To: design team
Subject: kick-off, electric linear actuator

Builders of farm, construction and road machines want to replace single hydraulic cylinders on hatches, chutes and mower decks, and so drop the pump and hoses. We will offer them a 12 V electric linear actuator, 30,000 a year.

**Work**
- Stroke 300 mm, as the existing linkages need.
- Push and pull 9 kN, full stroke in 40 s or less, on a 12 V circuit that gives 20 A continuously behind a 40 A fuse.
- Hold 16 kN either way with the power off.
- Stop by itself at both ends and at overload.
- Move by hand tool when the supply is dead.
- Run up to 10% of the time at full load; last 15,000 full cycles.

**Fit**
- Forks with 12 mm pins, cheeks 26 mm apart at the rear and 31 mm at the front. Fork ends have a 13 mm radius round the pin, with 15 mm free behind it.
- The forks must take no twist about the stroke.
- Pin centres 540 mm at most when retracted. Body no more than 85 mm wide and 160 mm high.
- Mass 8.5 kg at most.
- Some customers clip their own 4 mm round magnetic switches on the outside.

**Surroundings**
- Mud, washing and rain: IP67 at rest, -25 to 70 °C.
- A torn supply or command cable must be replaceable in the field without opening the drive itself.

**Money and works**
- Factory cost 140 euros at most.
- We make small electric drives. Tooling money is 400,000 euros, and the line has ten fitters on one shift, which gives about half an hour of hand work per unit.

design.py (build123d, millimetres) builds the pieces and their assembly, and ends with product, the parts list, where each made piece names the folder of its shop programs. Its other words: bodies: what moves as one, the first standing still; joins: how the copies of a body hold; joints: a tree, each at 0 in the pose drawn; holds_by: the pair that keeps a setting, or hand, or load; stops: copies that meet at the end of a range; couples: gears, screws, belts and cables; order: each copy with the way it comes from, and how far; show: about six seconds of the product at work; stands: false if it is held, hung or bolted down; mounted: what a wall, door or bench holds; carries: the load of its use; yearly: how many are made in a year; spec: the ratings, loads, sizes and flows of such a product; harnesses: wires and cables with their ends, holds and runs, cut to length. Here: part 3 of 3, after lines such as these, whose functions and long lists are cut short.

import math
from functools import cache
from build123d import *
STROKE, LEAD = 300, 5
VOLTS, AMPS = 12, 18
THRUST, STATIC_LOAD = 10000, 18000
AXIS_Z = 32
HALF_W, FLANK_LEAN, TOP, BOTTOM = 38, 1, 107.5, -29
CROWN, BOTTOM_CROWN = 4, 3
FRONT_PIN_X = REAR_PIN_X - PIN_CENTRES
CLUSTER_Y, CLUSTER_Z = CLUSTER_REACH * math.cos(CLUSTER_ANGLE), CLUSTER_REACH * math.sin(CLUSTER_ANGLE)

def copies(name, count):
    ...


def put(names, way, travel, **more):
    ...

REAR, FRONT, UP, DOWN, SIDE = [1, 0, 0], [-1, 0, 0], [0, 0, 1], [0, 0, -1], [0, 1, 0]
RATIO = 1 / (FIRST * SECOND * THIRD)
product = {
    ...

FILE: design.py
    "order": [
        put("Housing-1", UP, 10), put(copies("Dowel", 2), REAR, 15), put(copies("Tube dowel", 2), FRONT, 20), put("Vent membrane-1", UP, 60),
        {"group": "drive", "steps": [  # wired and tried on the bench; the sensors hang on their leads
            put("Motor bracket-1", UP, 10), put(["Bracket bush-1", "Cluster bush-1"], REAR, 10), put("Control board-1", FRONT, 30), put(copies("Board screw", 2), UP, 15), put(copies("End sensor", 2), FRONT, 10),
            {"group": "motor", "steps": [put(["Motor-1", "Motor shaft-1"], UP, 10), put("Motor pinion-1", REAR, 12), put("Motor O-ring-1", FRONT, 10)]},
            {"put": ["@motor"], "path": [[-15, 0, 0], [0, 0, 60]]}, put(copies("Motor screw", 2), REAR, 15)]},
        put("@drive", REAR, 380), put("Tube gasket-1", FRONT, 340), put("Cover tube-1", FRONT, 340), put(copies("Tube screw", 4), REAR, 60),  # nose down: the sensors hang through the nut's opening, and the tube slides up over them
        {"group": "shaft", "steps": [put("Pinion shaft-1", UP, 10), put("First wheel-1", FRONT, 20)]},
        put("@shaft", REAR, 40),
        {"group": "cluster", "steps": [put("Third pinion-1", UP, 10), put("Second wheel-1", FRONT, 25)]},
        {"group": "retainer", "steps": [put("Retainer-1", UP, 10), put("Retainer bush-1", FRONT, 12), put("Friction disc-1", REAR, 10)]},
        {"group": "adapter", "steps": [put("Rear adapter-1", UP, 10), put("Tail bush-1", FRONT, 55), put("Friction disc-2", FRONT, 50), put("Adapter O-ring-1", REAR, 45)]},
        {"group": "screw", "steps": [
            put(["Ball screw-1", "Ball nut-1"], UP, 10), put("Key-1", SIDE, 10), put("Output gear-1", REAR, 70), put("Gear circlip-1", REAR, 55), put("@retainer", REAR, 55),
            *[put(name, REAR, 45) for name in ("Brake hub-1", "Thrust bearing-1", "Thrust hub-1")], put("Hub pin-1", SIDE, 38),
            *[put(name, REAR, 45) for name in ("Thrust bearing-2", "Brake hub-2", "Wrap spring-1")], put("@adapter", REAR, 55), put("Guide ring-1", FRONT, 380),
            *[put(name, FRONT, 25) for name in ("Stop washer-1", "Buffer-1", "Tip guide-1", "Stop washer-2", "Stop nut-1")], put("@cluster", [0, CLUSTER_Y, CLUSTER_Z], 30)]},
        {"group": "back", "steps": [
            put("Rear cover-1", UP, 10), put(copies("Cover bush", 2), FRONT, 15), put("Cover gasket-1", FRONT, 10), put("@screw", FRONT, 110), put("Adapter nut-1", REAR, 40)]},
        put("@back", REAR, 440), put(copies("Cover screw O-ring", 2), REAR, 15), put(copies("Upper cover screw", 2), REAR, 70), put(copies("Lower cover screw", 2), REAR, 70),
        put("Plug O-ring-1", REAR, 15), put("Override plug-1", REAR, 25),
        {"group": "guide", "steps": [put("Nut guide-1", UP, 10), put(copies("Magnet", 2), FRONT, 15)]},
        put("@guide", FRONT, 360), put("Guide shim-1", FRONT, 345), put("Rod-1", FRONT, 345), put("Tube gasket-2", FRONT, 50),
        {"group": "cap", "steps": [put("Front cap-1", UP, 10), put("Rod seal-1", REAR, 25), put("Rod bush-1", REAR, 20)]},
        put("@cap", FRONT, 50), put(copies("Cap screw O-ring", 4), FRONT, 10), put(copies("Cap screw", 4), FRONT, 40),
        {"group": "eye", "steps": [put("Front adapter-1", UP, 10), put("Rod O-ring-1", REAR, 10)]},
        put("@eye", FRONT, 25),  # the eye is turned parallel to the rear one, then crimped
        *[{"group": name, "steps": [put([f"{name} plug-1", f"{name} insert-1"], UP, 10), put(f"Socket O-ring-{k}", DOWN, 15)]} for k, name in enumerate(("Power", "Command"), 1)],
        put("@Power", UP, 65), put("@Command", UP, 65), put("Clamp washer-1", UP, 50), put("Clamp screw-1", UP, 60), put("Nose lid-1", UP, 65),
    ],
    "show": [{"move": {"motor": RATIO * 360 / LEAD * STROKE}, "seconds": 3.5, "steady": True}, {"move": {"motor": 0}, "seconds": 3, "steady": True}],
    "carries": [{"on": ["Front adapter-1"], "newtons": THRUST, "way": REAR}],
    "stands": False,
    "mounted": ["Rear adapter-1"],  # it swings on this pin, and the front pin steadies it
    "spec": {
        "volts": VOLTS, "watts": VOLTS * AMPS, "ip": 67, "grams": 7700,  # at 15% duty, behind the machine's 40 A fuse; the mass is with cables and grease
        "size": [None, 2 * HALF_W, TOP + CROWN + AXIS_Z],
        "mates": [["Rear adapter-1", "clevis pin 12"], ["Front adapter-1", "clevis pin 12"]],
        "work": [{"drive": "motor", "by": "motor", "out": "stroke", "travel": STROKE, "newtons": THRUST, "rated": 380}],
        "loads": [{"on": "Front adapter-1", "newtons": STATIC_LOAD, "way": way, "at": [FRONT_PIN_X, 0, AXIS_Z]} for way in (REAR, FRONT)],
    },
}
